I'm back from a power-line inspection contractor. They fly their own patrols, mend their own machines and pay for every repair. They want an electric VTOL fixed-wing drone: it rises straight up from a roadside clearing, patrols on its wing and lands where it started. Expect about 150 a year.

What they need:
- Take-off mass under 7 kg, the limit of their operating class.
- Half an hour in the air at a patrol speed of 20 m/s, including four minutes of hover.
- It carries their 30-megapixel camera: 95 g, 44 x 46 x 58 mm with the lens, fixed by two M2 screws 28 mm apart. It must keep looking straight down while the aircraft pitches or rolls 20 degrees.
- Control on 915 MHz and video on 2.4 GHz, out to 5 km.
- Assembled, it stands in a charging bay 2.4 m wide, 2.0 m long and 0.55 m high.
- For the road it comes apart, and the largest piece lies on a van floor of 1.7 x 1.0 m. One person makes it ready in fifteen minutes with simple hand tools.
- The wings take 4 g. Crews will also carry it by one wing tip, and sometimes hang its whole weight there.
- Landings are rough. One foot may catch sideways at 1 m/s without bending anything.
- Air from -10 to 45 °C.
- No propeller may start while someone is handling it, even if the flight computer hangs.
- Propellers, legs and wing tips get broken. They want to change these on site.

Price: middle of the market. Repair cost matters more to them than the last gram.

We have a general machine shop, sheet-metal and welding bays, printing, plastics forming, woodwork, paint and electronics assembly. Outside we can call on moulders, foundries, extruders, composite firms and platers.

The designer's answer:

## Two aircraft in one

At the 7 kg limit the weight is 68.7 N. My working mass is 5.0 kg ready to fly, but I size the structure at 7 kg. Hover wants large, slow propellers and patrol at 20 m/s wants coarse pitch. The van floor forces the wing to come apart.

| Choice | Taken | Alternative | Why it loses |
|---|---|---|---|
| Thrust | four fixed lift rotors and one pusher | tilt two of the lift rotors forward | a 14 x 4.8 inch propeller advances 0.122 m a turn, so 20 m/s needs 9,840 rpm; the lift motor tops out at 8,170 |
| Lift propeller | 14 inch | 10 inch | at 17.2 N each, ideal power is 203 W against 145 W |
| Pitch control | swept flying wing with elevons | tailplane between the booms | the rear rotor discs leave only 800 - 2 x 178 = 444 mm |
| Wing joint | just outboard of the booms | at the body's side | boom loads and 60 A supplies would cross a joint that is opened daily |
| Skin | 0.33 mm ASA on a 2 mm foam core with a glass inner face | solid ASA of equal stiffness | about 1.8 mm thick and 1.9 kg/m², against 0.47 before glue |

The rotors stand at X 46 and 1454, on booms 800 apart. The battery in the nose brings the balance point to about X 769, near the rotors' midpoint at 750.

## Thrust, torque and current

Full thrust is 4 x 27 = 108 N, or 1.57 times the weight at 7 kg. With the pack's sag I estimate 1.8 times the weight at 5 kg, which is only 1.3 at 7 kg, and 1.1 there when the pack is nearly empty. For good control in hover the mass must stay near 5 kg. My tally is past that and leaves only 1.6 at 5.7 kg, which is a miss, so stronger lift motors and propellers must be worked out that keep 1.8 at the weighed mass; they may need a larger pack, main plug and power board.

| Axis | Needs | Has |
|---|---|---|
| Lift rotor | about 0.3 N m at 14 N, a hover at 5.7 kg, and 0.37 at the 7 kg limit; 0.3 x 27/14 = 0.58 at full thrust | 0.35 rated, 0.65 peak; short of a 7 kg hover, for which the stronger motors must be rated |
| Pusher | 236 W at about 6,500 rpm = 0.35 N m | 0.55 rated |
| Elevon | at 30 m/s: 0.3 x 551 Pa x 0.032 m² x 0.087 m = 0.46 N m | 0.6 rated, 0.9 peak |
| Camera tilt | balanced: the camera sits 12 mm aft against the roll motor, cancelling 0.011 N m | 0.04 rated |

Each propeller is screwed straight to its motor's bell, whose 6 mm shaft runs in two 696 bearings, so there is no gearing to repair.

With every motor at its peak the aircraft draws 4 x 30 + 45 + 3 = 168 A. The pack, main plug and power board are chosen for 180 A for 10 s.

The pack holds 22.2 V x 9 Ah = 200 Wh. I use 80%, or 160 Wh. Four minutes of hover at the working mass, at an estimated 39 A, take 58 Wh. That leaves 102 Wh for 26 minutes, or 236 W in cruise.

## Booms that stay straight

Front thrust acts 644 mm ahead of the clamp's face: 27 x 644 = 17.4 N m. A 30 x 28 carbon tube has a section modulus of 639 mm³, so it sees 27 MPa there, and somewhat more at the cable window between the clamps, still far below its strength. Taken as fixed at the clamp, with a modulus of 70 GPa, it bends 3.6 mm. A 20 x 18 tube would bend 13 mm and tilt the rotor.

Two slit aluminium clamps hold each boom, with a carbon liner inside the tube at each. Each lift motor sits metal to metal on a 1.5 mm aluminium deck, which closes its nylon mount into a box and spreads the heat.

## Wings that come off, and may be hung from

A 16 x 14 carbon joiner takes the bending. At 4 g an outer wing lifts about 58 N at 0.25 m: 14.5 N m over 166 mm³ is 87 MPa. The whole weight at one tip, taken square to the wing, is worse: 68.7 N x 0.55 m gives 228 MPa, which a tube of mostly lengthwise fibres bears, at 600 MPa or more; the parts list must name that lay.

The rear joiner only sets the incidence. It floats 1.2 mm fore and aft, so the two tubes cannot bind.

One M3 screw locks each wing. It clamps an aluminium tab to a metal sleeve and acts as a shear pin there, so no nylon creeps under the screw. The fin has the same lock.

Nylon elevons grow about 368 x 0.0001 x 30 = 1.1 mm in 30 K. The bushes leave 1.8 mm at the outer end for this. A print may also run 0.3%, or 1.1 mm, long, so any more than 0.7 mm over must be rejected.

## Legs for a caught foot

The front leg is 7075-T6, 4 mm thick and tapered to 2 mm at the foot. Its side stiffness is about 5.3 N/mm, so a 7 kg aircraft caught at 1 m/s loads it with √(5,300 x 7) = 193 N. At the lower screw hole that gives 193 x 165 / 76 = 419 MPa, against a yield of about 500. In 6061 the leg would stay bent. Cracking at the hole after repeated catches is to be tested. The brief names no sink speed for hard touchdowns; the buyer must give one to size the legs.

The phenolic tail leg, at about 4.3 N/mm, sees 173 N and 173 x 108 / 108 = 173 MPa, above the 100 to 150 it bears. It needs glass-epoxy laminate, a wider rail and hardpoint with two rows of screws, and stronger formers, on which alone the hardpoint hangs. All are to be sized for the higher load that the stiffer laminate brings: at about 12 N/mm it is √(12,000 x 7) = 290 N, or 41 N m at the top of the rail.

## Keeping the camera on the ground

Tilt is the outer axis and roll the inner, so straight down lies well inside both ranges. The gimbal hangs from a plate that rests on four dampers, behind a belly window.

## Pieces and processes at 150 a year

| Pieces | Material | Process | What it asks of the shape |
|---|---|---|---|
| Shells, hatch, wing skins | ASA | vacuum forming, routing | halves that part at the leading edge |
| Window | PETG | vacuum forming, routing | one shallow pane |
| Formers, ribs, spars, floors | plywood, 1.5 and 3 mm | laser cutting | flat pieces that locate by slots and tenons |
| Elevons, fins, motor mounts, hardpoints, firewall, brackets | PA12 | powder printing | openings that let the powder out |
| Boom clamps, tail rail, latch plates | 6061-T6 | milling | inside corners rounded for the cutter |
| Motor decks, covers, lock tabs, propeller plates | 6061-T6 | laser cutting | flat |
| Motor bases and bells | 6061-T6 | turning, then milling | round |
| Front legs | 7075-T6 | milling | tapers on both faces |
| Tail leg | phenolic laminate, to become glass-epoxy | routing | flat |
| Motor shafts | stainless 420 | turning | round |

Moulds for the handed nylon pieces would serve only 150 aircraft a year, and printing needs none. Outside laminating of seven skins per aircraft would mean over a thousand hand lay-ups a year.

Stators with magnet rings, bearings, controllers, servos, gimbal motors, propellers, carbon tubes, radios and battery are bought.

## Leads nobody sees

Battery leads are 8 AWG. A 12 AWG pair runs to a blind-mate plug at each boom, and 14 AWG leads go on inside the tube to the controllers in the motor mounts. Wing plugs join as the wing slides on. Plugs at the lift controllers and servos have slack for service. The antennas stand upright under skins that contain no carbon.

An arming latch and a watchdog gate all five throttles in hardware. The latch is clear at every power-up, and only a push of the switch on the flank sets it. That hand is then within reach of the rotors, so a hardware timer must keep the gate shut for another 10 s, long enough to step clear. It isn't in the model yet. The switch's lamp is to blink meanwhile, and a second push to call the start off. The flight computer must not be able to shorten the delay. The shut gate must also bar the pusher's parking, which turns a propeller too.

## Building and mending it

1. Bond the frames and main sleeve on a jig, and close both shells on them.
2. Fit boards and gimbal through the hatch opening.
3. Build the booms with their mounts, motors and controllers, and screw them under the wing.
4. Fit the cruise motor, slide on and lock the wings, then fit battery, hatch and propellers.

A propeller comes off with two screws, a front leg with two, the tail leg with four and a fin with one. With the fin off and the rod unscrewed, the hinge pin draws out and frees the elevon.

## Check against the brief

| Target | Verdict |
|---|---|
| Under 7 kg | to be weighed; my tally of pieces runs to about 5.7 kg without harness, above the working mass of 5.0 kg |
| Half an hour at 20 m/s | to be tested; needs cruise within 236 W at 5.0 kg, or about 207 W at 5.7 kg |
| Camera fit | met: 44 x 46 x 58 mm, on two M2 screws 28 mm apart |
| Camera level through 20° | met: 25° aft, 35° ahead, 30° each way in roll; whether the window's edge enters the picture is to be tested |
| 5 km link | video radio rated for it, control receiver without a stated range; link budget to be worked out, then tested |
| Charging bay | met: 2.11 x 1.76 x 0.49 m in 2.4 x 2.0 x 0.55, blades at any angle |
| Van floor | met: 1.50 x 0.90 m on 1.7 x 1.0, wings and propellers off |
| Ready in fifteen minutes | to be timed; ten propeller screws take most of it; two hex keys and a coin suffice |
| 4 g, and hung by a tip | joiner holds; locks and bonded joints to be load-tested |
| Caught foot | missed: front legs hold, but the tail leg fails by the sum; its successor is to be tested; clamp inserts see up to 193 x 200 / (36 x 2) = 536 N each, to be tested |
| -10 to 45 °C | elevon fit met if gauged: 1.1 + 0.7 = 1.8 mm; rest to be tested |
| No unintended start | gate provided; the 10 s delay after arming and the bar on parking must be added, then tested |
| Repairs on site | met for propellers, legs and fins |
| Price and repair cost | not costed; both must be before release |

Limits that stay open, and go to the buyer:
- The camera cannot see the horizon.
- Motors and cooling slots are open, so this is no machine for rain.
- Motor mounts are bonded to the booms, so a broken mount costs a boom assembly; one that unscrews must be worked out.
- The balance point is only about 4% of the chord ahead of neutral; the weighed masses must confirm it, or the battery move.
- The pusher clears the ground by 51 mm with a blade down, so it must park level before landing; longer legs must be worked out in case that fails.

Warm nylon mounts bring the rotors' estimated critical speed to about 9,200 rpm, against 8,170 at full throttle. That is 13% above and misses the usual fifth; the mounts must be stiffened, at some weight, until it lies a fifth above with the stronger motors fitted.

The model you see next still lacks the lay of the joiner's fibres, the arming delay, the bar on parking, the stronger lift drives, the stiffer mounts and the new tail leg with its rail, hardpoint and formers. We will not release it before they are in it.

design.py (build123d, millimetres) builds the pieces and their assembly, and ends with product, the parts list, where each made piece names the folder of its shop programs. Its other words: bodies: what moves as one, the first standing still; joins: how the copies of a body hold; joints: a tree, each at 0 in the pose drawn; stops: copies that meet at the end of a range; loops: pins that close a linkage; followers: pushed along until they touch; cables: drawn only; order: each copy with the way it comes from, and how far; show: about six seconds of the product at work; yearly: how many are made in a year; spec: the ratings, loads, sizes and flows of such a product; drives: what moves each axis; tools: tool points with their payload; balances: it walks, flies, swims or balances. Part 1 of 5:

FILE: design.py
import functools
import math
from bisect import bisect

from build123d import *


# Electric VTOL flying wing. X runs aft from the tips of the booms, +Y to the right wing, Z up from the ground.
LEFT, RIGHT = SIDES = (-1, 1)
UPPER, LOWER = 1, -1

# ---- Lines of the airframe
# The skins are a sandwich: a formed face, a foam core and an inner face of glass, 1200 N mm stiff in bending. The core is left out under each web.
SKIN = 0.33
CORE, CORE_LAND, CORE_EDGE = 2, 0.6, 14  # its thickness, and its distance from the webs and from the seams
NOSE_CORE_EDGE = 4  # in plan; on the steep flanks of the nose the core then meets the seam tape
TAPE_W, TAPE_T = 25, 0.1  # glass tape that laps both halves inside the leading edge; the trailing edge closes on a bead of filled epoxy 8 wide
GLUE = 0.1  # bond line
SOCKET_PLAY = 0.35  # of a printed socket that a tube is bonded into
SEAM = 0.2  # a skin stops this far short of its joint face
NOSE_X, TAIL_X = 141, 1341
ROOT_Y, TIP_Y = 430, 980  # outer wing joint and fin joint
BOOM_Y = 400
CHORD_Z = 234  # height of the leading edge
# Body on the centreline: x, crown, belly. The nose and tail are cut off at NOSE_X and TAIL_X.
BODY_SIDE = [(136, 208, 208), (141, 217, 199), (152, 226, 191), (190, 252, 171), (244, 279, 154), (297, 296, 143), (351, 308.5, 137),
             (404, 316.5, 134.5), (511, 323, 134), (618, 319, 134.5), (779, 304, 136), (993, 275.5, 139.5), (1207, 245, 143.5),
             (1287, 234.5, 149), (1341, 227.5, 154.5), (1380, 215, 167), (1400, 191, 191)]
# Sections along the span: y, leading edge x and z, trailing edge x and z, share of the body, depth of the wing above and below its chord.
SECTIONS = [
    (0, 136, 208, 1400, 191, 1, 0, 0),
    (20, 151, 209.5, 1385, 191, 0.985, 0.4, 0.25),
    (40, 186, 214.5, 1325, 191.7, 0.935, 2, 1.3),
    (65, 244, 222.5, 1231, 194, 0.81, 6, 3.8),
    (95, 317, 229, 1148, 197, 0.52, 16, 10),
    (125, 383, 232.5, 1098, 199, 0.18, 28, 17.5),
    (155, 434, 233.8, 1068, 199.8, 0.03, 33.5, 21),
    (195, 482, CHORD_Z, 1048, 200, 0, 34.5, 21.6),
    (250, 530, CHORD_Z, 1043, 200, 0, 33, 20.8),
    (320, 581, CHORD_Z, 1056, 201, 0, 30.3, 19.2),
    (380, 621, CHORD_Z, 1077, 202.7, 0, 28.5, 18.1),
    (ROOT_Y, 654, CHORD_Z, 1098, 204.5, 0, 27.5, 17.5)]
TIP_SECTION = (TIP_Y, 1020, CHORD_Z, 1336, 226, 0, 19.5, 12.5)
LOFT_Y = [0, 9, 17, 24, 30, 36, 42, 48, 55, 62, 70, 79, 89, 100, 112, 125, 140, 157, 177, 200, 228, 260, 295, 330, 362, 390, 412, ROOT_Y - SEAM]
# The fin runs straight on from the wing tip, turns up on a radius and leans out a little.
FIN_LEAD, FIN_BEND, FIN_ANGLE = 3, 30, 80
FIN_RAKE = 4  # its top edge drops toward the rear
FIN_WALL, FIN_WEB, FIN_HOLLOW = 0.8, [(1135, 215), (1310, 470)], 260
FIN_SLANT = 6  # the fin is drawn at this slant, at which it fits the printer
# Distance along the fin, leading edge x, trailing edge x, drop of the trailing edge, depth inboard and outboard.
FIN_SECTIONS = [(0, 1020, 1336, 8, 19.5, 12.5), (15, 1036, 1340, 7, 18, 12), (27, 1054, 1344, 5, 16, 11), (40, 1075, 1350, 3, 14, 10),
                (53, 1091, 1356, 1.5, 12.5, 9), (88, 1117, 1366, 0, 10.5, 8.5), (143, 1155, 1382, 0, 9, 7.5), (197, 1192, 1397, 0, 7.5, 6.5),
                (225, 1213, 1404, 0, 6.5, 6), (252, 1239, 1412, 0, 5, 4.6), (265, 1261, 1416, 0, 3.2, 3), (273, 1286, 1418, 0, 1.4, 1.3),
                (277, 1310, 1419, 0, 0.2, 0.2)]
FIN_LOFT = [0, 4, 9, 15, 21, 27, 33, 39, 45, 53, 64, 80, 104, 132, 162, 192, 217, 237, 250, 260, 267, 272, 275, 277]

# ---- Hatch, latches, air and camera openings
HATCH = [(238, 30, 40), (470, 143, 450), (700, 137, 700), (950, 68, 20)]  # corners x, y and their radii
HATCH_GAP, HATCH_LEDGE, HATCH_LAP, GASKET, GASKET_FREE, FLANGE_T = 0.6, 8, 7, 1.4, 2, 0.8
HATCH_ANGLE, HOOK_W, HOOK_TIP, HOOK_REACH = 40, 12, 3, 8  # the hatch comes off aft and up, drawing its hook from under the ledge
MAGNET_X, MAGNET_D, MAGNET_T, SPINE_H = 931, 12, 3, 12
LATCH_X, LATCH_Y = 573, 126.5
LATCH_L, LATCH_W, LATCH_T, LATCH_SCREWS = 31, 20, 3, 23
LATCH_LAND, LATCH_RELIEF, LATCH_RECESS, LATCH_SINK = 8, 0.8, 1.2, 0.85
KNOB_D, KNOB_T, KNOB_SHAFT, KNOB_FLATS = 12, 2.5, 5, 3.5
HATCH_HOLES = [(-LATCH_SCREWS / 2, 2.8), (0, KNOB_SHAFT + 1), (LATCH_SCREWS / 2, 2.8)]
BACKING_W, BACKING_T, TONGUE_T, TONGUE_W, TONGUE_REACH, TONGUE_TAIL = 13, 4, 1.5, 9, 14, 7.5
LATCH_TURN, STOP_PIN_D, STOP_PIN_L, STOP_PIN_AT = 90, 2, 5, (TONGUE_W / 2 + 1, 3.5)  # the tongue's flank meets the pin when shut, and its tail when open
PLUNGER_D, DETENT_BALL, DETENT_RISE, DETENT_AT = 3, 2, 0.35, (-5.3, 3.5)  # the ball drops behind the tongue's other flank when shut
BOW_W, BOW_H, BOW_WEB, PAD_L, PAD_W, PAD_T = 8, 13, 1.6, 56, 9, 2.5
KEEPER_L, KEEPER_FOOT_Z, KEEPER_RAMP, TOE_L = 32, 236, 1, 6
HOOD_X, HOOD_L, HOOD_W, HOOD_TOP = 823, 55, 40, 301
OUTLET_X, OUTLET_L, OUTLET_W = 858, 30, 26
INLET_X, INLET_Y, INLET_L, INLET_W = 218, 20, 26, 7
WINDOW_X, WINDOW_L, WINDOW_W, WINDOW_R, WINDOW_LAP, PANE = 557, 154, 80, 12, 6, 0.75

# ---- Frames inside the shells
PLY, JOINT_PLY, RIM, SLOT_PLAY = 1.5, 3, 6, 0.2
NOSE_FORMER_X, BAY_FORMER_X, FRONT_FRAME_X, REAR_FRAME_X = 260, 470, 694, 965
FRAME_TOP, FRAME_TOP_Y = 246, (52, 140, 150)  # the three front frames are cut down under the hatch, so far to each side
FILLET_LEG, NOSE_FILLET_Y, BAY_FILLET_Y = 6, (FRAME_TOP_Y[0] + 1, FRAME_TOP_Y[0] + 11), (FRAME_TOP_Y[1] + 1, FRAME_TOP_Y[1] + 16)
BATTERY_FLOOR_Z, BOARD_FLOOR_Z, DECK_Z, DECK_W = 188, 160, 222, 140
NOSE_WINDOW_W, BAY_WINDOW_W, FLOOR_TONGUE = 100, 130, 44
FLOOR_GIRDER_Y, DECK_GIRDER_Y, DECK_GIRDER_H = 38, 67, 14
BODY_RIB_Y, BOOM_RIB_Y = 165, 2 * BOOM_Y - ROOT_Y + JOINT_PLY - PLY / 2
INNER_RIB_Y, OUTER_RIB_Y, PIN_RIB_Y, PIN_RIB_X = 561, 800, 946, 1063
SPAR_SHARE, HINGE_SHARE = 0.4, 0.76  # of the chord
CAP_W, CAP_T, TENON_H = 6, 0.6, 10  # carbon strips along both edges of the spar; the tenons at the ends of both spars
MAIN_TUBE, REAR_TUBE = (798, 230), (930, 221)  # x, z
MAIN_JOINER, REAR_JOINER, TUBE_WALL = 16, 10, 1
MAIN_JOINER_L, REAR_JOINER_L = 300, 150
REAR_SOCKET_D, REAR_SOCKET_L, REAR_FLOAT = 15, 16, 1.2  # the rear joiner only sets the wing's incidence, and floats fore and aft
ROOT_LOCK, TIP_LOCK = (745, 226.5), (1180, 233)  # x, z
TAB_W, TAB_T, TAB_L, LOCK_SCREW_Y, LOCK_FLOOR, LOCK_SCREW_L = 14, 4, 21, 14, 4, 8
LOCK_SLEEVE, LOCK_WELL_D, LOCK_WELL_H, LOCK_RETAINER = (6, 3.2), 11, 12.4, (9, 4.3, 0.8)  # the sleeve's diameters; the well, from the tab down to the skin; ISO 7089 M4
WING_PLUG, WING_PLUG_L, WING_PLUG_W = (882, 226), 22, 9
PLUG_FLOAT, PLUG_LEAD, PLUG_FLANGE, CAGE_WALL, CAGE_LID = 0.6, 0.6, (4, 2, 1.5), 2.5, 1.5  # the blind sockets float to each side, and both halves are chamfered
BOOM_PLUG_GAP, WING_PLUG_GAP = 1, 0.5  # between the faces of plug and socket when the joint is drawn up
HARDPOINT_Z, HARDPOINT_H, HARDPOINT_TENON, PLATE_TENON = (222, 205), 8, (20, 5), 24  # the beams of the front and rear hardpoints, and the tenons that locate them and the socket plate
FIN_PINS, FIN_PIN_D, FIN_PIN_L, FIN_PIN_DEPTH, FIN_SOCKET_D = [(1075, 235), (1213, 231)], 5, 56, 18, 7.6  # each pin passes two ribs of the wing, and stands this deep in the fin
FIREWALL_T, NOSE_BLOCK_L = 10, 18

# ---- Elevons and their servos
ELEVON_Y, ELEVON_WALL, ELEVON_GAP, ELEVON_COVE = (616, 948), 0.8, 1, 6
ELEVON_WEBS, ELEVON_NOSE, ELEVON_END = (16, 42), 6.5, 1.2
ELEVON_GROWTH = 1.6  # room for the nylon to grow outboard when warm: all of it at the outer end, and half at the lug
HINGE_PIN, HINGE_LUG_AT, REAR_SPAR_AHEAD = 2, 185, 16
HINGE_PIN_RUN, PIN_COLLAR_D, PIN_COLLAR_L = (-8, 404), 4, 27.5
BUSH_D, BUSH_BORE, BUSH_L, BUSH_FLANGE_D, BUSH_FLANGE_T = 3.5, 2.05, 3, 5, 0.5  # they stand in pairs, flange to flange, so that neither can leave its seat
LUG_NOTCH, FUNNEL_D, FUNNEL_THROAT, FUNNEL_L = JOINT_PLY + 2 * (ELEVON_GAP + SEAM) + ELEVON_GROWTH, 8, 2.6, 5
SERVO_X, SERVO_Y, ARM_L, HORN_T, LINK_OFFSET = 1033, 720, 24, 2.5, 4
SERVO_L, SERVO_H, SERVO_T, SERVO_AXIS, SERVO_LUG = 30, 30, 10, 6, 1.6  # 10 mm wing servo
SERVO_BED = 9.5  # from the servo's axis down to the face of its frame
SERVO_HATCH, SERVO_HATCH_AT = (62, 58), (9, -15)

# ---- Booms and legs
BOOM_Z, BOOM_D, BOOM_WALL, LINER_L, BOOM_PIN_L, BOOM_PIN_HOLE = 175, 30, 1, 36, 32, 3.1
ROTOR_X = (46, 1454)
CLAMP_X = (695, 972)
CLAMP_RING_D, CLAMP_RING_T, CLAMP_L, CLAMP_W, CLAMP_TOP, CLAMP_FLANGE = 35, 10, 22, 46, 25, 3
CLAMP_EARS, CLAMP_SLIT, CLAMP_BORE, CLAMP_FILLET, CLAMP_HOLES = 18, 1.5, BOOM_D + 0.05, 3.2, (16, 36)
PINCH_Z, PINCH_SEAT, CLAMP_HEAD_Z = 18.8, 6, 15.5  # the head overhangs the ring from this height, just clear of the boom
CLAMP_FLOAT = 1  # the outboard holes of the flange are slots: its screws are started, the ring is pinched, and then they are drawn tight
LEG_PAD_Y, LEG_PAD_H, LEG_HOLES = 21, 28, 20
PYLON_X, PYLON_Z = (663, 763), 204
BLOCK_X, BLOCK_L, BLOCK_W, SLEEVE_D = 837, 53, 24, 33
PLUG_L, PLUG_W, PLUG_SEAT, PLUG_TOP, SOCKET_PLATE_Z = 34, 14, 18, 30, 210
LEG_T = 5
FRONT_LEG_T, FOOT_T, LEG_TAPER_Z, LEG_WASHER = 4, 2, 150, (9, 3.2, 0.8)  # both faces taper to the foot, so that the blade bends evenly
FRONT_LEG = [(-16, 165), (-16, 122), (-4, 0), (16, 0), (16, 165), (6, 190), (-6, 190)]  # about its clamp
TAIL_LEG_X, TAIL_LEG_W = 1147, 26
TAIL_LEG = [(-13, 128.8), (-13, 76), (-1, 0), (13, 0), (13, 128.8)]
RAIL_L, RAIL_W, RAIL_H, RAIL_TOP, RAIL_SCREWS, RAIL_SINK = 76, 12, 11, 140, 64, 4.5
TAIL_BEAM_L = 78  # between two formers
LEG_FORMER_X, TAIL_FORMER_X = (TAIL_LEG_X + k * (TAIL_BEAM_L + PLY + GLUE) / 2 for k in (-1, 1))
TEE_L, TEE_T, TEE_FOOT = 52, 2, 108
TEE_RAIL_HOLES, TEE_LEG_HOLES = [(-19, 134.5), (19, 134.5)], [(-7, 122.5), (7, 122.5), (-7, 113), (7, 113)]

# ---- Motor mounts, motors and propellers
POD_R, POD_TOP, POD_BOTTOM, POD_WALL = 46, 13, -16, 1.2
POD_DECK, POD_DECK_D, POD_LEDGE_D, POD_LEDGE_T, POD_POST_D = 1.5, 69, 60.6, 1.5, 5.4  # the aluminium deck under the motor, and what carries it
DECK_BORE, DECK_SLOT, DECK_SLOT_R = 14, (18, 8), 25.3  # for the shaft's end, and for the leads and the cooling air
POD_SLEEVE, POD_PIN_X = (54, 95), 76  # the boom ends at the first of these
COVER_D, COVER_T, COVER_Z, COVER_PCD = 62, 1, -13, 55
MOTOR_PCD, FIREWALL_PCD, PROP_SCREWS = 32, 67, 18
SHAFT_D, BEARING_D, BEARING_W, STEM_D, STEM_BORE = 6, 15, 5, 18, 13  # two 696 bearings
BELL_WALL, BELL_TOP, BELL_HUB, SPOKES, SPOKE_W, SHIM = 1, 6, 26, 6, 3, 1
JOURNAL_D = SHAFT_D - 0.01  # g6, a push fit in the bearings, which a wave spring preloads
SHAFT_HEAD, SHAFT_HEAD_T, SPIGOT_D, SPIGOT_ROOT, PRESS, BEARING_SEAT = 9, 1.5, 4, 0.8, 0.02, BEARING_D - 0.01
LIFT = dict(bell_d=70, skirt=1.5, height=39.5, flange_d=42, flange_t=5, stator_d=61, stator_z=17, stack=5, teeth=24, poles=28, back_iron=1.5)
CRUISE = dict(bell_d=60, skirt=5, height=73, flange_d=74, flange_t=3, stator_d=50, stator_z=34, stack=12, teeth=12, poles=14, back_iron=2.3)
THRUST_Z = 191
HUB_T, PROP_PLATE_T = 8, 2
# Blade: radius, chord, thickness, pitch angle.
LIFT_BLADE = [(11, 12, 5.5, 4), (30, 25, 4, 15), (55, 36, 3.2, 21), (85, 35, 2.6, 14), (120, 29, 2, 10), (155, 20, 1.4, 7.5), (171, 12, 1, 7), (178, 4, 0.6, 7)]
CRUISE_BLADE = [(11, 12, 5.5, 4), (30, 19, 4.4, 22), (50, 26, 3.8, 35), (74, 26, 3, 26), (98, 23, 2.3, 20), (122, 15, 1.5, 16.5), (134, 10, 1, 15), (140, 4, 0.6, 14.5)]  # clears the ground by 51
PARK_ANGLE, PARK_Z, PARK_R, PARK_SENSOR, PARK_MAGNET = 22.5, 8, 24.5, (4, 4, 7), (3, 1)  # a Hall switch and two magnets, by which the controller parks the pusher level
PARKED = (30, 20)
PITOT_Z, PITOT_D, COLLAR_D, COLLAR_L, PITOT_SPIGOT = 208, 10, 18, 9, 14
PITOT_BORE, PITOT_FLAT, PITOT_SCREW_L = PITOT_D + 0.05, 0.5, 4  # the tube is pushed in with its hoses on, and a set screw bears on its flat

# ---- Equipment
# The pack is twelve cells (130 x 70 x 43) with 3 for busbars and sleeve at each side, and 16 behind them for its monitor and fuse.
BATTERY, CELL_R, BATTERY_X, STRAP_X, STRAP_W = (148, 76, 46), 11, 279, (282, 314), 20  # in the nose, it balances the aircraft at x = 769, 4% of the chord ahead of the neutral point
STOP_X, STOP_TONGUE, BATTERY_SLIDE = BATTERY_X - (BATTERY[0] + JOINT_PLY + SLOT_PLAY) / 2, 24, 85
GIMBAL_X, TILT_Z, GIMBAL_WELL, DAMPER_GRID, DAMPER_H, DAMPER_NECK = 560, 186, 112, 96, 14, 7
BUMPER_D, BUMPER_GAP, BUMPER_GRID = 6, 2.5, 77  # the plate lands on four bumpers while the lens is still 4 clear of the pane
GIMBAL_MOTOR_D, GIMBAL_MOTOR_H, GIMBAL_PCD, GIMBAL_BORE, YOKE_T, YOKE_W, YOKE_BOSS, TILT_FACE = 35, 15, 19, 7, 4, 22, 28, 44
CAMERA, CAMERA_BACK, LENS_D, LENS_REACH, CRADLE_T = (44, 46, 34), 24, 32, 34, 3
CAMERA_AFT = 12  # the camera hangs this far behind the tilt axis, where it balances the roll motor and the yoke
TILT_RANGE, ROLL_RANGE = [-27, 37], [-32, 32]  # between the stops, from straight down, tilting ahead; the controller keeps 2 degrees off them
STOP_R, STOP_W, HORN_W = (19.5, 24), 6, 5  # on each axis a finger reaches over the motor and stands between two horns
BOARD_T, BOARD_HOLE, STANDOFF_H = 1.6, 3.2, 12
BALL_D, BALL_WALL, BALL_COLLAR, BALL_BORE = 11, 0.5, (5, 2), 1.6  # the autopilot's hollow dampers, 0.3 N/mm each: it floats at 35 Hz, well under the rotors' 92
POWER_X, POWER_BOARD, POWER_HOLES = 742, (70, 100), (61, 91.5)  # multiples of the 30.5 pattern
PILOT_X, PILOT_BOARD, PILOT_HOLES = 852, (70, 70), (61, 61)
MAIN_PLUG_AT, BOOM_PLUG_AT, CRUISE_PLUG_AT, GIMBAL_HEADER = (-24, 0), (16, 40), (28, -10), (-30, -34)  # on the power board
POWER_LINK_Y, GNSS_HEADER_Y, SWITCH_HEADER_Y, RADIO_HEADER_Y = 14, -5, -18, 17  # plugs at the ends of the autopilot board
AUX_HEADER_X, BOOM_HEADER_X, SERVO_HEADER_X = -18, -2, 15  # and along its sides
GNSS_AT, AIRSPEED_X, CRUISE_ESC_X = (625, -88), 452, 922  # the compass is 130 from the power leads
SWITCH_AT, SWITCH_D, SWITCH_L, SWITCH_PLATE, SWITCH_PANEL, SWITCH_LIFT = (770, 150), 12, 14, 26, 3, 0.25  # on the right flank, beside the hatch
RADIO_AT, RECEIVER_AT = (852, 52), (852, -52)
ANTENNA, ANTENNA_Y, ANTENNA_Z = (9, 80, 0.6), 65, 208  # upright on the rear frame, under skins that have no carbon in them: 915 MHz for control on the left, 2.4 GHz for video on the right

M3_CLEAR, M2_CLEAR, INSERT_D, TAPPING_PILOT = 3.4, 2.4, 4, 1.7
ON_FLOOR = (Align.CENTER, Align.CENTER, Align.MIN)
HANGING = (Align.CENTER, Align.CENTER, Align.MAX)


# ================================================================ Lines and lofts
def curve(xs, ys):
    """The batten through these points, as a function."""
    h = [b - a for a, b in zip(xs, xs[1:])]
    carry, bend = [0.0], [0.0]
    for i in range(1, len(h)):
        pivot = 2 * (h[i - 1] + h[i]) - h[i - 1] * carry[-1]
        carry.append(h[i] / pivot)
        bend.append((6 * ((ys[i + 1] - ys[i]) / h[i] - (ys[i] - ys[i - 1]) / h[i - 1]) - h[i - 1] * bend[-1]) / pivot)
    bend.append(0.0)
    for i in range(len(h) - 1, 0, -1):
        bend[i] -= carry[i] * bend[i + 1]

    def value(x):
        i = min(max(bisect(xs, x) - 1, 0), len(h) - 1)
        a, b = (xs[i + 1] - x) / h[i], (x - xs[i]) / h[i]
        return a * ys[i] + b * ys[i + 1] + ((a ** 3 - a) * bend[i] + (b ** 3 - b) * bend[i + 1]) * h[i] ** 2 / 6
    return value


def share(t):
    """Share of the chord at step t (0 to 1); the steps crowd at both edges."""
    return (1 - math.cos(math.pi * t)) / 2


def step_at(s):
    return math.acos(1 - 2 * min(max(s, 0), 1)) / math.pi


def aerofoil(t):
    """NACA four-digit depth, 1 at its deepest."""
    s = share(t)
    return 2.969 * math.sin(math.pi * t / 2) - 1.26 * s - 3.516 * s ** 2 + 2.843 * s ** 3 - 1.036 * s ** 4


def body_depth(column):
    (x0, z0, _), (x1, z1, _) = BODY_SIDE[0], BODY_SIDE[-1]
    shares = [(row[0] - x0) / (x1 - x0) for row in BODY_SIDE]
    return curve([step_at(s) for s in shares], [abs(row[column] - z0 - s * (z1 - z0)) for row, s in zip(BODY_SIDE, shares)])


def columns(rows):
    return [curve([row[0] for row in rows], [row[k] for row in rows]) for k in range(1, len(rows[0]))]


BODY_DEPTH = {UPPER: body_depth(1), LOWER: body_depth(2)}
ALONG_SPAN = columns([(-row[0], *row[1:]) for row in SECTIONS[:0:-1]] + SECTIONS)
ALONG_FIN = columns(FIN_SECTIONS)
CHORD_STEPS = [k / 30 for k in range(31)]
BODY_ROWS = tuple([-y for y in LOFT_Y[:0:-1]] + LOFT_Y)
WING_ROWS = (ROOT_Y + SEAM, TIP_Y - SEAM)


@functools.cache
def section(y):
    if abs(y) <= ROOT_Y:
        return [column(abs(y)) for column in ALONG_SPAN]
    return [a + (b - a) * (abs(y) - ROOT_Y) / (TIP_Y - ROOT_Y) for a, b in zip(SECTIONS[-1][1:], TIP_SECTION[1:])]


def airframe(t, y, side):
    """A point on the inside of the body's or the wing's skin."""
    x0, z0, x1, z1, body, above, below = section(y)
    depth = body * BODY_DEPTH[side](t) + (above if side == UPPER else below) * aerofoil(t)
    return x0 + share(t) * (x1 - x0), y, z0 + share(t) * (z1 - z0) + side * depth


def fin(t, run, side):
    """A point on the inside of the right fin's skin; its upper side faces inboard."""
    x0, x1, drop, above, below = (column(run) for column in ALONG_FIN)
    run -= share(t) * FIN_RAKE * (run / FIN_SECTIONS[-1][0]) ** 4
    turn = min(max(run - FIN_LEAD, 0) / FIN_BEND, math.radians(FIN_ANGLE))
    straight = run - FIN_LEAD - FIN_BEND * turn
    radius = FIN_BEND + drop * share(t) - side * (above if side == UPPER else below) * aerofoil(t)
    return (x0 + share(t) * (x1 - x0), TIP_Y + FIN_LEAD + radius * math.sin(turn) + straight * math.cos(turn),
            CHORD_Z + FIN_BEND - radius * math.cos(turn) + straight * math.sin(turn))


def offsets(shape, row, side, out, steps=CHORD_STEPS):
    """Points of one side of a section, standing out from the inside of the skin by out."""
    at = lambda t, row=row, side=side: Vector(shape(t, row, side))
    facing = (at(1) - at(0)).cross(at(0.4, side=LOWER) - at(0.4, side=UPPER))
    points = []
    for t in steps:
        near = min(max(t, 0.001), 0.998)
        along = at(near + 0.001) - at(near - 0.001)
        normal = along.cross(at(near, row + 0.05) - at(near, row - 0.05)).normalized()
        way = along.cross(facing).normalized()
        points.append(at(t) + way * (side * out / way.dot(normal)))
    return points


def contour(shape, row, side, out=0.0):
    return Edge.make_spline(offsets(shape, row, side, out), parameters=CHORD_STEPS)


def joined(a, b):
    """The closed section between two edges."""
    return Wire([a, Edge.make_line(a @ 1, b @ 1), b, Edge.make_line(b @ 0, a @ 0)])


@functools.cache
def layer(shape, rows, side, inner=0.0, outer=SKIN):
    """A sheet that follows the lines between two offsets."""
    return Solid.make_loft([joined(contour(shape, row, side, inner), contour(shape, row, side, outer)) for row in rows], ruled=len(rows) == 2)


def height(x, y, side, out=0.0):
    """Z of the skin over a point of the plan."""
    def z(x, y):
        x0, _, x1 = section(y)[:3]
        return airframe(step_at((x - x0) / (x1 - x0)), y, side)[2]
    if not out:
        return z(x, y)
    return z(x, y) + side * out * math.hypot(1, (z(x + 0.05, y) - z(x - 0.05, y)) * 10, (z(x, y + 0.05) - z(x, y - 0.05)) * 10)


def swept(y, edge=0):
    """How many times longer than the span the leading edge (0) or the trailing edge (2) is at y."""
    way = 0.5 if abs(y) > ROOT_Y else -0.5
    return math.hypot(1, (section(abs(y) + way)[edge] - section(abs(y))[edge]) / way)


def bond(x, y):
    """The gap between a web and the skin: the bond line, and at the leading edge the seam tape too."""
    behind = (x - section(y)[0]) / swept(y)
    return GLUE + TAPE_T * min(max(2.5 - 3 * behind / TAPE_W, 0), 1)


def on_chord(y, s):
    """The point midway between the skins at share s of the chord."""
    return (Vector(airframe(step_at(s), y, UPPER)) + Vector(airframe(step_at(s), y, LOWER))) / 2


def level(origin, toward):
    """A level frame whose Y points from origin to toward."""
    way = Vector(toward.X - origin.X, toward.Y - origin.Y, 0).normalized()
    return Plane((origin.X, origin.Y, 0), x_dir=(way.Y, -way.X, 0), z_dir=(0, 0, 1))


def mirrored(plane, hand):
    """The same frame on the other wing; its Y then points inboard."""
    flip = lambda v: Vector(v.X, hand * v.Y, v.Z)
    return Plane(flip(plane.origin), x_dir=flip(plane.x_dir), z_dir=flip(plane.z_dir)).location


def on_skin(x, y, side):
    """A frame on the outside of the skin, with X aft and Z outward."""
    at = lambda dx, dy: Vector(x + dx, y + dy, height(x + dx, y + dy, side, SKIN))
    along = at(10, 0) - at(-10, 0)
    return Plane(at(0, 0), x_dir=along, z_dir=along.cross(at(0, 6) - at(0, -6)) * side)


def servo_plane():
    """On the output shaft, in the plane of the arm; parallel to the hinge and to the lower skin."""
    at = lambda d: (p := Vector(SERVO_X, SERVO_Y) + HINGE_PLAN.x_dir * d) + Vector(0, 0, height(p.X, p.Y, LOWER))
    ahead, behind = (at(SERVO_HATCH_AT[0] + k * (SERVO_HATCH[0] / 2 + 4)) for k in (-1, 1))
    up = (behind - ahead).cross(HINGE.y_dir).normalized()
    return Plane(at(0) + up * ((ahead - at(0)).dot(up) + 1.5 * GLUE + SERVO_BED), x_dir=HINGE.y_dir.cross(up), z_dir=up)


HINGE_ENDS = [on_chord(y, HINGE_SHARE) for y in ELEVON_Y]
ELEVON_BAY_L = round((HINGE_ENDS[1] - HINGE_ENDS[0]).length)
ELEVON_L = ELEVON_BAY_L - ELEVON_GROWTH
HINGE_PLAN = level(*HINGE_ENDS)
HINGE = Plane(HINGE_ENDS[0], x_dir=HINGE_PLAN.x_dir, z_dir=HINGE_PLAN.x_dir.cross(HINGE_ENDS[1] - HINGE_ENDS[0]))
SPAR_PLAN = level(on_chord(ROOT_Y, SPAR_SHARE), on_chord(TIP_Y, SPAR_SHARE))
REAR_SPAR_PLAN = HINGE_PLAN.shift_origin(HINGE_PLAN.from_local_coords((-REAR_SPAR_AHEAD - PLY / 2, 0, 0)))
SERVO = servo_plane()
HORN_AT = HINGE.to_local_coords(SERVO.origin).Y
LATCH, MAGNET, SWITCH = on_skin(LATCH_X, LATCH_Y, UPPER), on_skin(MAGNET_X, 0, UPPER), on_skin(*SWITCH_AT, UPPER)
HATCH_WAY = Vector(1, 0, 0).rotate(Axis.Y, -HATCH_ANGLE)
FINS = [Pos(TIP_SECTION[1], hand * TIP_Y, CHORD_Z) * Rot(hand * (FIN_ANGLE - 90), FIN_SLANT, 0) for hand in SIDES]


def run_to(plan, y):
    """How far along a spar it passes y."""
    return (y - plan.origin.Y) / plan.y_dir.Y


def crossing(plan, y):
    """The x at which a spar passes y."""
    return plan.from_local_coords((0, run_to(plan, y), 0)).X


def grid(size, centre=(0, 0)):
    return [(centre[0] + i * size[0] / 2, centre[1] + j * size[1] / 2) for i in (-1, 1) for j in (-1, 1)]


def circle_of(pcd, count=4, start=45):
    return [(pcd / 2 * math.cos(a), pcd / 2 * math.sin(a)) for a in (math.radians(start + k * 360 / count) for k in range(count))]


def rounded(corners, radius):
    with BuildSketch() as sketch:
        with BuildLine():
            FilletPolyline(*corners, radius=radius, close=True)
        make_face()
    return sketch.sketch


def prism(plan, low=100, high=400):
    """An outline of the plan, drawn up through the airframe."""
    return Compound([Solid.extrude(face.moved(Pos(0, 0, low)), Vector(0, 0, high - low)) for face in plan.faces()])


# ================================================================ Skins
def hatch_plan(grow=0.0):
    corners = [(x, -y, r) for x, y, r in HATCH] + HATCH[::-1]
    with BuildSketch() as plan:
        Polygon(*[c[:2] for c in corners], align=None)
        for x, y, radius in corners:
            fillet(plan.vertices().sort_by_distance((x, y, 0))[0], radius)
        if grow:
            offset(amount=grow)
    return plan.sketch


def pylon_plan(grow=0.0):
    """The streamlined foot of a front hardpoint, about its clamp."""
    nose, tail = (x - CLAMP_X[0] for x in PYLON_X)
    side = [(nose, 7), (-CLAMP_L / 2 - 3, CLAMP_W / 2), (CLAMP_L / 2 + 4, CLAMP_W / 2), (tail, 5)]
    with BuildSketch() as plan:
        add(rounded([(x, -y) for x, y in side] + side[::-1], 5))
        if grow:
            offset(amount=grow)
    return plan.sketch


def window_plan(grow=0.0):
    with BuildSketch() as plan:
        with Locations((WINDOW_X, 0)):
            RectangleRounded(WINDOW_L + 2 * grow, WINDOW_W + 2 * grow, WINDOW_R + grow)
    return plan.sketch


def inlet_plan(grow=0.0):
    with BuildSketch() as plan:
        for hand in SIDES:
            with Locations((INLET_X, hand * INLET_Y)):
                SlotOverall(INLET_L + 2 * grow, INLET_W + 2 * grow, rotation=hand * 15)
    return plan.sketch


def belly_openings():
    with BuildSketch() as plan:
        add(window_plan())
        add(inlet_plan())
        with Locations(*[(TAIL_LEG_X + k * RAIL_SCREWS / 2, 0) for k in (-1, 1)]):
            Circle(RAIL_W / 2 + 0.4)
        for hand in SIDES:
            with Locations((CLAMP_X[0], hand * BOOM_Y)):
                add(pylon_plan(0.4))
            with Locations((CLAMP_X[1], hand * BOOM_Y)):
                RectangleRounded(CLAMP_L + 2.8, CLAMP_W + 0.8, 3.4)
            with Locations((BLOCK_X, hand * BOOM_Y)):
                RectangleRounded(PLUG_L + 3, PLUG_W + 3, 3)
    return plan.sketch


def back_openings():
    with BuildSketch() as plan:
        add(hatch_plan())
        with Locations(SWITCH_AT):
            Circle(SWITCH_D / 2 + 0.5)
    return plan.sketch


def hatch_openings():
    with BuildSketch() as plan:
        with Locations((OUTLET_X, 0)):
            RectangleRounded(OUTLET_L, OUTLET_W, 6)
    return plan.sketch


def elevon_bay():
    corners = [(-ELEVON_COVE, -ELEVON_GAP), (130, -ELEVON_GAP), (130, ELEVON_BAY_L + ELEVON_GAP), (-ELEVON_COVE, ELEVON_BAY_L + ELEVON_GAP)]
    return rounded(corners, 3).moved(HINGE_PLAN.location)


def wing_openings():
    """The servo's hatch and the holes for the wells of the two lock screws."""
    centre = SERVO.from_local_coords((*SERVO_HATCH_AT, -SERVO_BED))
    with BuildSketch() as plan:
        with Locations(Pos(centre.X, centre.Y) * Rot(0, 0, HINGE_PLAN.location.orientation.Z)):
            RectangleRounded(SERVO_HATCH[0] + 1, SERVO_HATCH[1] + 1, 4.5)
        with Locations((ROOT_LOCK[0], ROOT_Y + LOCK_SCREW_Y), (TIP_LOCK[0], TIP_Y - LOCK_SCREW_Y)):
            Circle(LOCK_WELL_D / 2 + 0.5)
    return plan.sketch


def body_shell(side, openings):
    with BuildPart() as shell:
        add(layer(airframe, BODY_ROWS, side))
        with Locations(((NOSE_X + TAIL_X) / 2, 0, CHORD_Z)):
            Box(TAIL_X - NOSE_X - 2 * SEAM, 2 * TIP_Y, 2 * CHORD_Z, mode=Mode.INTERSECT)
        add(prism(openings), mode=Mode.SUBTRACT)
    return shell.part


def make_upper_shell():
    return body_shell(UPPER, back_openings())


def make_lower_shell():
    return body_shell(LOWER, belly_openings())


def make_hatch():
    with BuildPart() as hatch:
        add(layer(airframe, BODY_ROWS, UPPER))
        add(prism(hatch_plan(-HATCH_GAP)), mode=Mode.INTERSECT)
        add(prism(hatch_openings()), mode=Mode.SUBTRACT)
        for hand in SIDES:
            for x, d in HATCH_HOLES:
                with Locations(mirrored(LATCH, hand) * Pos(x, 0)):
                    Cylinder(d / 2, 6, mode=Mode.SUBTRACT)
    return hatch.part


def hatch_rim(outer, inner, low, high):
    """A strip round the hatch's opening, between two depths under the skin."""
    with BuildPart() as strip:
        add(layer(airframe, BODY_ROWS, UPPER, low, high))
        add(prism(hatch_plan(outer) - hatch_plan(inner)), mode=Mode.INTERSECT)
    return strip.part


def make_hatch_flange():
    """Taped under the rim of the opening; its ledge carries the gasket."""
    return hatch_rim(HATCH_LAP, -HATCH_LEDGE, -GASKET - FLANGE_T, -GASKET)


def make_flange_tape():
    return hatch_rim(HATCH_LAP - 0.5, 0.5, -GASKET, 0)


def make_hatch_gasket():
    """At its free thickness; the shut hatch squeezes it by a third."""
    return hatch_rim(-1.5, 0.5 - HATCH_LEDGE, -GASKET_FREE, 0)


def make_camera_window():
    with BuildPart() as pane:
        add(layer(airframe, BODY_ROWS, LOWER, -GLUE - PANE, -GLUE))
        add(prism(window_plan(WINDOW_LAP)), mode=Mode.INTERSECT)
    return pane.part


def hatch_under(front, rear, half, out, count=3):
    """The room below a patch of the hatch, up to out from the inside of its skin."""
    rims = []
    for x in (front, (front + rear) / 2, rear):
        top = Edge.make_spline([Vector(x, half * k / count, height(x, half * k / count, UPPER, out)) for k in range(-count, count + 1)], parameters=list(range(2 * count + 1)))
        rims.append(Wire([top, *Wire.make_polygon([top @ 1, (x, half, CHORD_Z), (x, -half, CHORD_Z), top @ 0], close=False).edges()]))
    return Solid.make_loft(rims)


def make_air_outlet():
    """A hood over the hatch's outlet, open to the rear."""
    outline = [(HOOD_X, -HOOD_W / 4), (HOOD_X + HOOD_L, -HOOD_W / 2), (HOOD_X + HOOD_L, HOOD_W / 2), (HOOD_X, HOOD_W / 4)]
    with BuildPart() as hood:
        with BuildSketch(Plane.XY.offset(HOOD_TOP)):
            add(rounded(outline, 2))
        extrude(amount=-13)
        fillet(hood.edges().group_by(Axis.Z)[-1], 1.2)
        with BuildSketch(Plane.XY.offset(HOOD_TOP - 1.2)):
            Polygon((HOOD_X + 14, -HOOD_W / 4), (HOOD_X + HOOD_L + 1, 2.5 - HOOD_W / 2), (HOOD_X + HOOD_L + 1, HOOD_W / 2 - 2.5), (HOOD_X + 14, HOOD_W / 4), align=None)
        extrude(amount=-13, mode=Mode.SUBTRACT)
        add(hatch_under(HOOD_X - 2, HOOD_X + HOOD_L + 2, HOOD_W / 2 + 2, SKIN + GLUE), mode=Mode.SUBTRACT)
    return hood.part


PAD_Z = -SKIN - GLUE - PAD_T  # underside of the bow's pads, from the outside of the hatch


def make_hatch_bow():
    """Bonded across the hatch. It takes the pull of both latches, whose screws go through its pads."""
    half, crown = LATCH_Y - BACKING_W / 2 - 2, lambda y: height(LATCH_X, y, UPPER)
    with BuildPart() as bow:
        for width, depth in ((BOW_W, lambda y: 1.4), (BOW_WEB, lambda y: min(BOW_H, 3 + (half - abs(y)) / 4))):
            with BuildSketch(Plane.YZ.offset(LATCH_X)):
                add(web((lambda y: crown(y) + 1, lambda y: crown(y) - depth(y)), -half, half, least=0))
            extrude(amount=width / 2, both=True)
        for hand in SIDES:
            with BuildSketch(Plane(mirrored(LATCH, hand)).offset(PAD_Z)):
                RectangleRounded(PAD_L, PAD_W, 3)
                Polygon(*[(x, hand * y) for x, y in ((-LATCH_L / 2, 0), (-BOW_W / 2, -26), (BOW_W / 2, -26), (LATCH_L / 2, 0))][::hand], align=None)
                for x, d in HATCH_HOLES:
                    with Locations((x, 0)):
                        Circle(d / 2, mode=Mode.SUBTRACT)
            extrude(amount=4 * PAD_T)
        add(hatch_under(LATCH_X - PAD_L, LATCH_X + PAD_L, LATCH_Y + BACKING_W, -GLUE, 24), mode=Mode.INTERSECT)
    return bow.part


def make_hatch_hook():
    """Bonded under the hatch's nose. Its point finds its way in under the ledge, and its ramp draws the nose down on the gasket."""
    ledge = HATCH[0][0] + HATCH_LEDGE + SEAM
    ramp = Plane((ledge, 0, height(ledge, HOOK_W / 2, UPPER, -GASKET - FLANGE_T - GLUE)), x_dir=HATCH_WAY, z_dir=HATCH_WAY.cross(Vector(0, 1, 0)))
    with BuildPart() as hook:
        with BuildSketch(Plane(ramp.origin, x_dir=ramp.x_dir, z_dir=-ramp.y_dir)):
            Polygon((-2.5, 0), (-HOOK_REACH, -1.8), (0.3 - HOOK_REACH, -3), (4, -5.5), (32, -11.5), (34, 0), align=None)
        extrude(amount=HOOK_W / 2, both=True)
        with BuildSketch(ramp):
            add(floor_plan([(-HOOK_REACH - 1, HOOK_TIP / 2 - 0.5), (0, HOOK_W / 2), (0, HOOK_W), (40, HOOK_W)]))
        extrude(amount=15, both=True, mode=Mode.INTERSECT)
        add(hatch_under(ledge - 10, ledge + 40, HOOK_W, -GLUE), mode=Mode.INTERSECT)
    return hook.part


def make_switch_plate():
    """Bonded under the skin and to the body rib; the arming switch snaps into it."""
    x, rib = SWITCH_AT[0], BODY_RIB_Y - PLY / 2 - GLUE
    with BuildPart() as plate:
        with BuildSketch(SWITCH.offset(-SWITCH_PANEL)):
            with Locations((0, 2)):
                RectangleRounded(SWITCH_PLATE, SWITCH_PLATE + 4, 3)
            Circle(SWITCH_D / 2 + 0.1, mode=Mode.SUBTRACT)
        extrude(amount=3 * SWITCH_PANEL)
        add(hatch_under(x - SWITCH_PLATE, x + SWITCH_PLATE, BODY_RIB_Y + 10, -GLUE, 24), mode=Mode.INTERSECT)
        split(bisect_by=Plane.XZ.offset(-rib))
    return plate.part


def make_wing_skin(side, hand):
    with BuildPart() as skin:
        add(layer(airframe, WING_ROWS, side))
        add(prism(elevon_bay()), mode=Mode.SUBTRACT)
        if side == LOWER:
            add(prism(wing_openings()), mode=Mode.SUBTRACT)
        if hand == LEFT:
            mirror(about=Plane.XZ, mode=Mode.REPLACE)
    return skin.part


# ================================================================ Cores and seam tapes, cut from sheet and roll and laid into the skins
def planform(rows, edge=CORE_EDGE):
    """The plan between the seams, as far aft as both cores have room."""
    front, rear = [], []
    for y in rows:
        x0, _, x1 = section(y)[:3]
        x = x1 - CORE_EDGE * swept(y, 2)
        while height(x, y, UPPER) - height(x, y, LOWER) < 3 * CORE:
            x -= 0.5
        front.append((x0 + edge * swept(y), y))
        rear.append((x, y))
    with BuildSketch() as plan:
        with BuildLine():
            Spline(front)
            Spline(rear)
            Line(front[0], rear[0])
            Line(front[-1], rear[-1])
        make_face()
    return plan.sketch


def land(x0, x1, y0, y1):
    """What lies between these lines, and a margin round it, as a rectangle of the plan."""
    return Pos((x0 + x1) / 2, (y0 + y1) / 2) * Rectangle(x1 - x0 + 2 * CORE_LAND, y1 - y0 + 2 * CORE_LAND, mode=Mode.PRIVATE)


def panels(plan):
    """Scraps too small to lay are left out."""
    return Sketch([face for face in plan.faces() if face.area > 1000])


def body_core_plan(side):
    boom_bay = (BOOM_RIB_Y, ROOT_Y)
    with BuildSketch() as plan:
        add(planform([*LOFT_Y[:-2], ROOT_Y - JOINT_PLY - CORE_LAND]))
        add(land(0, BAY_FORMER_X + PLY / 2, 0, ROOT_Y), mode=Mode.SUBTRACT)
        add(planform([y for y in LOFT_Y if y < 2 * BODY_RIB_Y], NOSE_CORE_EDGE) & land(0, BAY_FORMER_X - PLY / 2 - 2 * CORE_LAND, CORE_LAND, BODY_RIB_Y))
        lands = [land(0, NOSE_X + NOSE_BLOCK_L, 0, ROOT_Y), land(TAIL_X - FIREWALL_T - 4, 2 * TAIL_X, 0, ROOT_Y),
                 *(land(x - PLY / 2, x + PLY / 2, 0, BODY_RIB_Y) for x in (NOSE_FORMER_X, LEG_FORMER_X, TAIL_FORMER_X)),
                 *(land(x - PLY / 2, x + PLY / 2, 0, BOOM_RIB_Y) for x in (FRONT_FRAME_X, REAR_FRAME_X)),
                 *(land(0, TAIL_X, y - PLY / 2, y + PLY / 2) for y in (BODY_RIB_Y, BOOM_RIB_Y))]
        if side == LOWER:
            lands += [window_plan(WINDOW_LAP + 1), inlet_plan(CORE_LAND), land(FRONT_FRAME_X, REAR_FRAME_X, FLOOR_GIRDER_Y - PLY / 2, FLOOR_GIRDER_Y + PLY / 2),
                      land(LEG_FORMER_X, TAIL_FORMER_X, 0, RAIL_W / 2 + 1), land(0, PYLON_X[1], *boom_bay),
                      *(land(x - length / 2 - 2, x + length / 2 + 2, *boom_bay) for x, length in ((BLOCK_X, PLUG_L), (CLAMP_X[1], CLAMP_L)))]
        else:
            lands += [hatch_plan(HATCH_LAP + 1), land(LATCH_X - KEEPER_L / 2 - 2, LATCH_X + KEEPER_L / 2 + 2, 0, BODY_RIB_Y),
                      land(NOSE_FORMER_X - FILLET_LEG - 1, NOSE_FORMER_X, *NOSE_FILLET_Y), land(BAY_FORMER_X, BAY_FORMER_X + FILLET_LEG + 1, *BAY_FILLET_Y),
                      land(SWITCH_AT[0] - SWITCH_PLATE / 2 - 1, SWITCH_AT[0] + SWITCH_PLATE / 2 + 1, SWITCH_AT[1] - SWITCH_PLATE / 2 - 1, BODY_RIB_Y)]
        for shape in lands:
            add(shape, mode=Mode.SUBTRACT)
        mirror(about=Plane.XZ)
    return panels(plan.sketch)


def wing_core_plan(side):
    servo = SERVO.from_local_coords((*SERVO_HATCH_AT, 0))
    with BuildSketch() as plan:
        add(planform((ROOT_Y + JOINT_PLY + CORE_LAND, TIP_Y - JOINT_PLY - CORE_LAND)))
        for y, thickness in ((INNER_RIB_Y, JOINT_PLY), (OUTER_RIB_Y, PLY)):
            add(land(0, TAIL_X, y - thickness / 2, y + thickness / 2), mode=Mode.SUBTRACT)
        add(land(PIN_RIB_X, TAIL_X, PIN_RIB_Y - PLY / 2, PIN_RIB_Y + PLY / 2), mode=Mode.SUBTRACT)
        add(land(-CAP_W / 2, CAP_W / 2, -TIP_Y, TIP_Y).moved(SPAR_PLAN.location), mode=Mode.SUBTRACT)
        add(land(-PLY / 2, 200, -TIP_Y, TIP_Y).moved(REAR_SPAR_PLAN.location) & land(0, 2 * TAIL_X, INNER_RIB_Y, TIP_Y), mode=Mode.SUBTRACT)
        with Locations(Pos(servo.X, servo.Y) * Rot(0, 0, HINGE_PLAN.location.orientation.Z)):
            Rectangle(SERVO_HATCH[0] + 14, SERVO_HATCH[1] + 12, mode=Mode.SUBTRACT)
        if side == LOWER:
            add(wing_openings(), mode=Mode.SUBTRACT)
    return panels(plan.sketch)


def hatch_lands():
    nose, pads = HATCH[0][0] + HATCH_LEDGE, LATCH_Y + PAD_W / 2
    with BuildSketch() as plan:
        add(land(LATCH_X - BOW_W / 2, LATCH_X + BOW_W / 2, -pads, pads))
        add(land(nose, nose + 30, -HOOK_W / 2, HOOK_W / 2))
        add(land(MAGNET_X - MAGNET_D / 2 - 1, MAGNET_X + MAGNET_D / 2 + 1, -MAGNET_D / 2, MAGNET_D / 2))
        add(land(LATCH_X - PAD_L / 2, LATCH_X + PAD_L / 2, LATCH_Y - 28, pads))
        add(hatch_openings())
        mirror(about=Plane.XZ)
    return plan.sketch


def hatch_core_plan():
    return panels(hatch_plan(-HATCH_LEDGE - 2 * CORE) - hatch_lands())

def make_core(rows, side, plan, hand=RIGHT):
    """The panels for one skin. They are scored to follow it, and bonded in under vacuum while it lies in its cradle."""
    with BuildPart() as core:
        add(layer(airframe, rows, side, -GLUE - CORE, -GLUE))
        add(prism(plan), mode=Mode.INTERSECT)
        if hand == LEFT:
            mirror(about=Plane.XZ, mode=Mode.REPLACE)
    return core.part


def make_hatch_tape():
    """Stiffens the hatch's edge over the gasket, and runs in under the core."""
    with BuildPart() as tape:
        add(layer(airframe, BODY_ROWS, UPPER, -TAPE_T, 0))
        add(prism(hatch_plan(-HATCH_GAP - 0.4) - hatch_plan(-TAPE_W - 1) - hatch_lands()), mode=Mode.INTERSECT)
    return tape.part


def tape_section(y):
    """Round the inside of the leading edge, half of the tape's width on each skin."""
    def reach(side):
        nose, low, high = Vector(airframe(0, y, side)), 0, 0.3
        for _ in range(30):
            t = (low + high) / 2
            span = Vector(airframe(t, y, side)) - nose
            low, high = (t, high) if math.hypot(span.X / swept(y), span.Z) < TAPE_W / 2 - 0.5 else (low, t)
        return t

    edges = []
    for out in (-0.2 * TAPE_T, -1.2 * TAPE_T):
        upper, lower = (offsets(airframe, y, side, out, [reach(side) * k / 6 for k in range(7)]) for side in (UPPER, LOWER))
        edges.append(Edge.make_spline([*upper[:0:-1], (upper[0] + lower[0]) / 2, *lower[1:]], parameters=list(range(13))))
    return joined(*edges)


def make_seam_tape(rows, hand):
    with BuildPart() as tape:
        add(Solid.make_loft([tape_section(y) for y in rows], ruled=len(rows) == 2))
        if hand == LEFT:
            mirror(about=Plane.XZ, mode=Mode.REPLACE)
    return tape.part


def make_fillet(x, way, start, end):
    """A bead of filled epoxy on both shoulders of a former, where the upper shell crosses its square edge steeply; way is the side that it lies on."""
    face, leg = x + way * (PLY + GLUE) / 2, FILLET_LEG
    under = lambda x, y, drop=0: Vector(x, y, height(x, y, UPPER, -GLUE / 2) - drop)
    with BuildPart() as beads:
        add(Solid.make_loft([Wire.make_polygon([under(face, y), under(face + way * leg, y), under(face, y, leg + 2)]) for y in (start, (start + end) / 2, end)]))
        mirror(about=Plane.XZ)
    return beads.part


TAPE_ROWS = [y for y in LOFT_Y if y >= 30]  # from the nose block to the wing's root


# ================================================================ Fins
def fin_outside(run):
    upper, lower = (offsets(fin, run, side, SKIN) for side in (UPPER, LOWER))
    skin = Edge.make_spline([*upper[:0:-1], (upper[0] + lower[0]) / 2, *lower[1:]], parameters=list(range(2 * len(upper) - 1)))
    return Wire([skin, Edge.make_line(skin @ 1, skin @ 0)])


def fin_inside(run, side, inset=0.0):
    """One side of the room in the fin, which stops short of both edges."""
    depth = sum(column(run) for column in ALONG_FIN[3:])
    front, rear = step_at(0.004 + 0.25 / depth), step_at(1 - 0.9 / depth)
    steps = [front + (rear - front) * k / 20 for k in range(21)]
    return Edge.make_spline(offsets(fin, run, side, SKIN - FIN_WALL - inset, steps), parameters=steps)


def make_fin(hand):
    """Open at the root, where its rib is bonded in. Each pin is bonded into a socket, which a web ties to both skins."""
    with BuildPart() as room:
        add(Solid.make_loft([joined(fin_inside(run, UPPER), fin_inside(run, LOWER)) for run in (-1, *FIN_LOFT[1:]) if run <= FIN_HOLLOW]))
        with BuildSketch(Plane.XZ.offset(-TIP_Y - JOINT_PLY - GLUE)):
            SlotArc(Edge.make_line(*FIN_WEB), 0.9)
        extrude(amount=-100, mode=Mode.SUBTRACT)
        with BuildSketch(Plane.XZ.offset(-TIP_Y - JOINT_PLY - 2 * GLUE)):
            with Locations(*FIN_PINS):
                Rectangle(0.9, 50)
                Circle(FIN_SOCKET_D / 2)
                Circle((FIN_PIN_D + SOCKET_PLAY) / 2, mode=Mode.SUBTRACT)
        extrude(amount=JOINT_PLY + 1 - FIN_PIN_DEPTH, mode=Mode.SUBTRACT)
    with BuildPart() as blade:
        add(Solid.make_loft([fin_outside(run) for run in FIN_LOFT]))
        add(room.part, mode=Mode.SUBTRACT)
        add(blade.part.moved(FINS[1].inverse()), mode=Mode.REPLACE)
        if hand == LEFT:
            mirror(about=Plane.XZ, mode=Mode.REPLACE)
    return blade.part

# ================================================================ Frames, ribs and spars: flat, drawn in their own plane
def fitted(places, less=0.0):
    """Top and bottom edge of a web whose two faces lie over the plan points places(u); less is the room for a cap."""
    return (lambda u: min(height(x, y, UPPER, -bond(x, y) - less) for x, y in places(u)),
            lambda u: max(height(x, y, LOWER, -bond(x, y) - less) for x, y in places(u)))


def web(edges, start, end, bays=(), least=6, count=28):
    """The outline between two edges, as far as it is least deep, with a lightening window in each bay."""
    top, bottom = edges
    while top(start) - bottom(start) < least:
        start += 1
    while top(end) - bottom(end) < least:
        end -= 1
    stations = [start + (end - start) * (0.7 * share(k / count) + 0.3 * k / count) for k in range(count + 1)]
    with BuildSketch() as sketch:
        with BuildLine():
            upper = Spline([(u, top(u)) for u in stations])
            lower = Spline([(u, bottom(u)) for u in stations])
            Line(upper @ 0, lower @ 0)
            Line(upper @ 1, lower @ 1)
        make_face()
        for a, b in bays:
            corners = [(a, bottom(a) + RIM), (b, bottom(b) + RIM), (b, top(b) - RIM), (a, top(a) - RIM)]
            add(rounded(corners, min(6, round(0.3 * min(corners[3][1] - corners[0][1], corners[2][1] - corners[1][1]), 1))), mode=Mode.SUBTRACT)
    return sketch.sketch


def rib_edges(y, thickness=PLY):
    return fitted(lambda x: [(x, y - thickness / 2), (x, y + thickness / 2)])


def former_edges(x):
    return fitted(lambda y: [(x - PLY / 2, y), (x + PLY / 2, y)])


def spar_edges(plan, less):
    return fitted(lambda run: [tuple(plan.from_local_coords((k * PLY / 2, run, 0)))[:2] for k in (-1, 1)], less)


def lap_height(x, y):
    """Two webs that cross here are each slotted to this height."""
    return round((height(x, y, UPPER) + height(x, y, LOWER)) / 2)


def both_sides(bays):
    return [*bays, *[(-b, -a) for a, b in bays]]
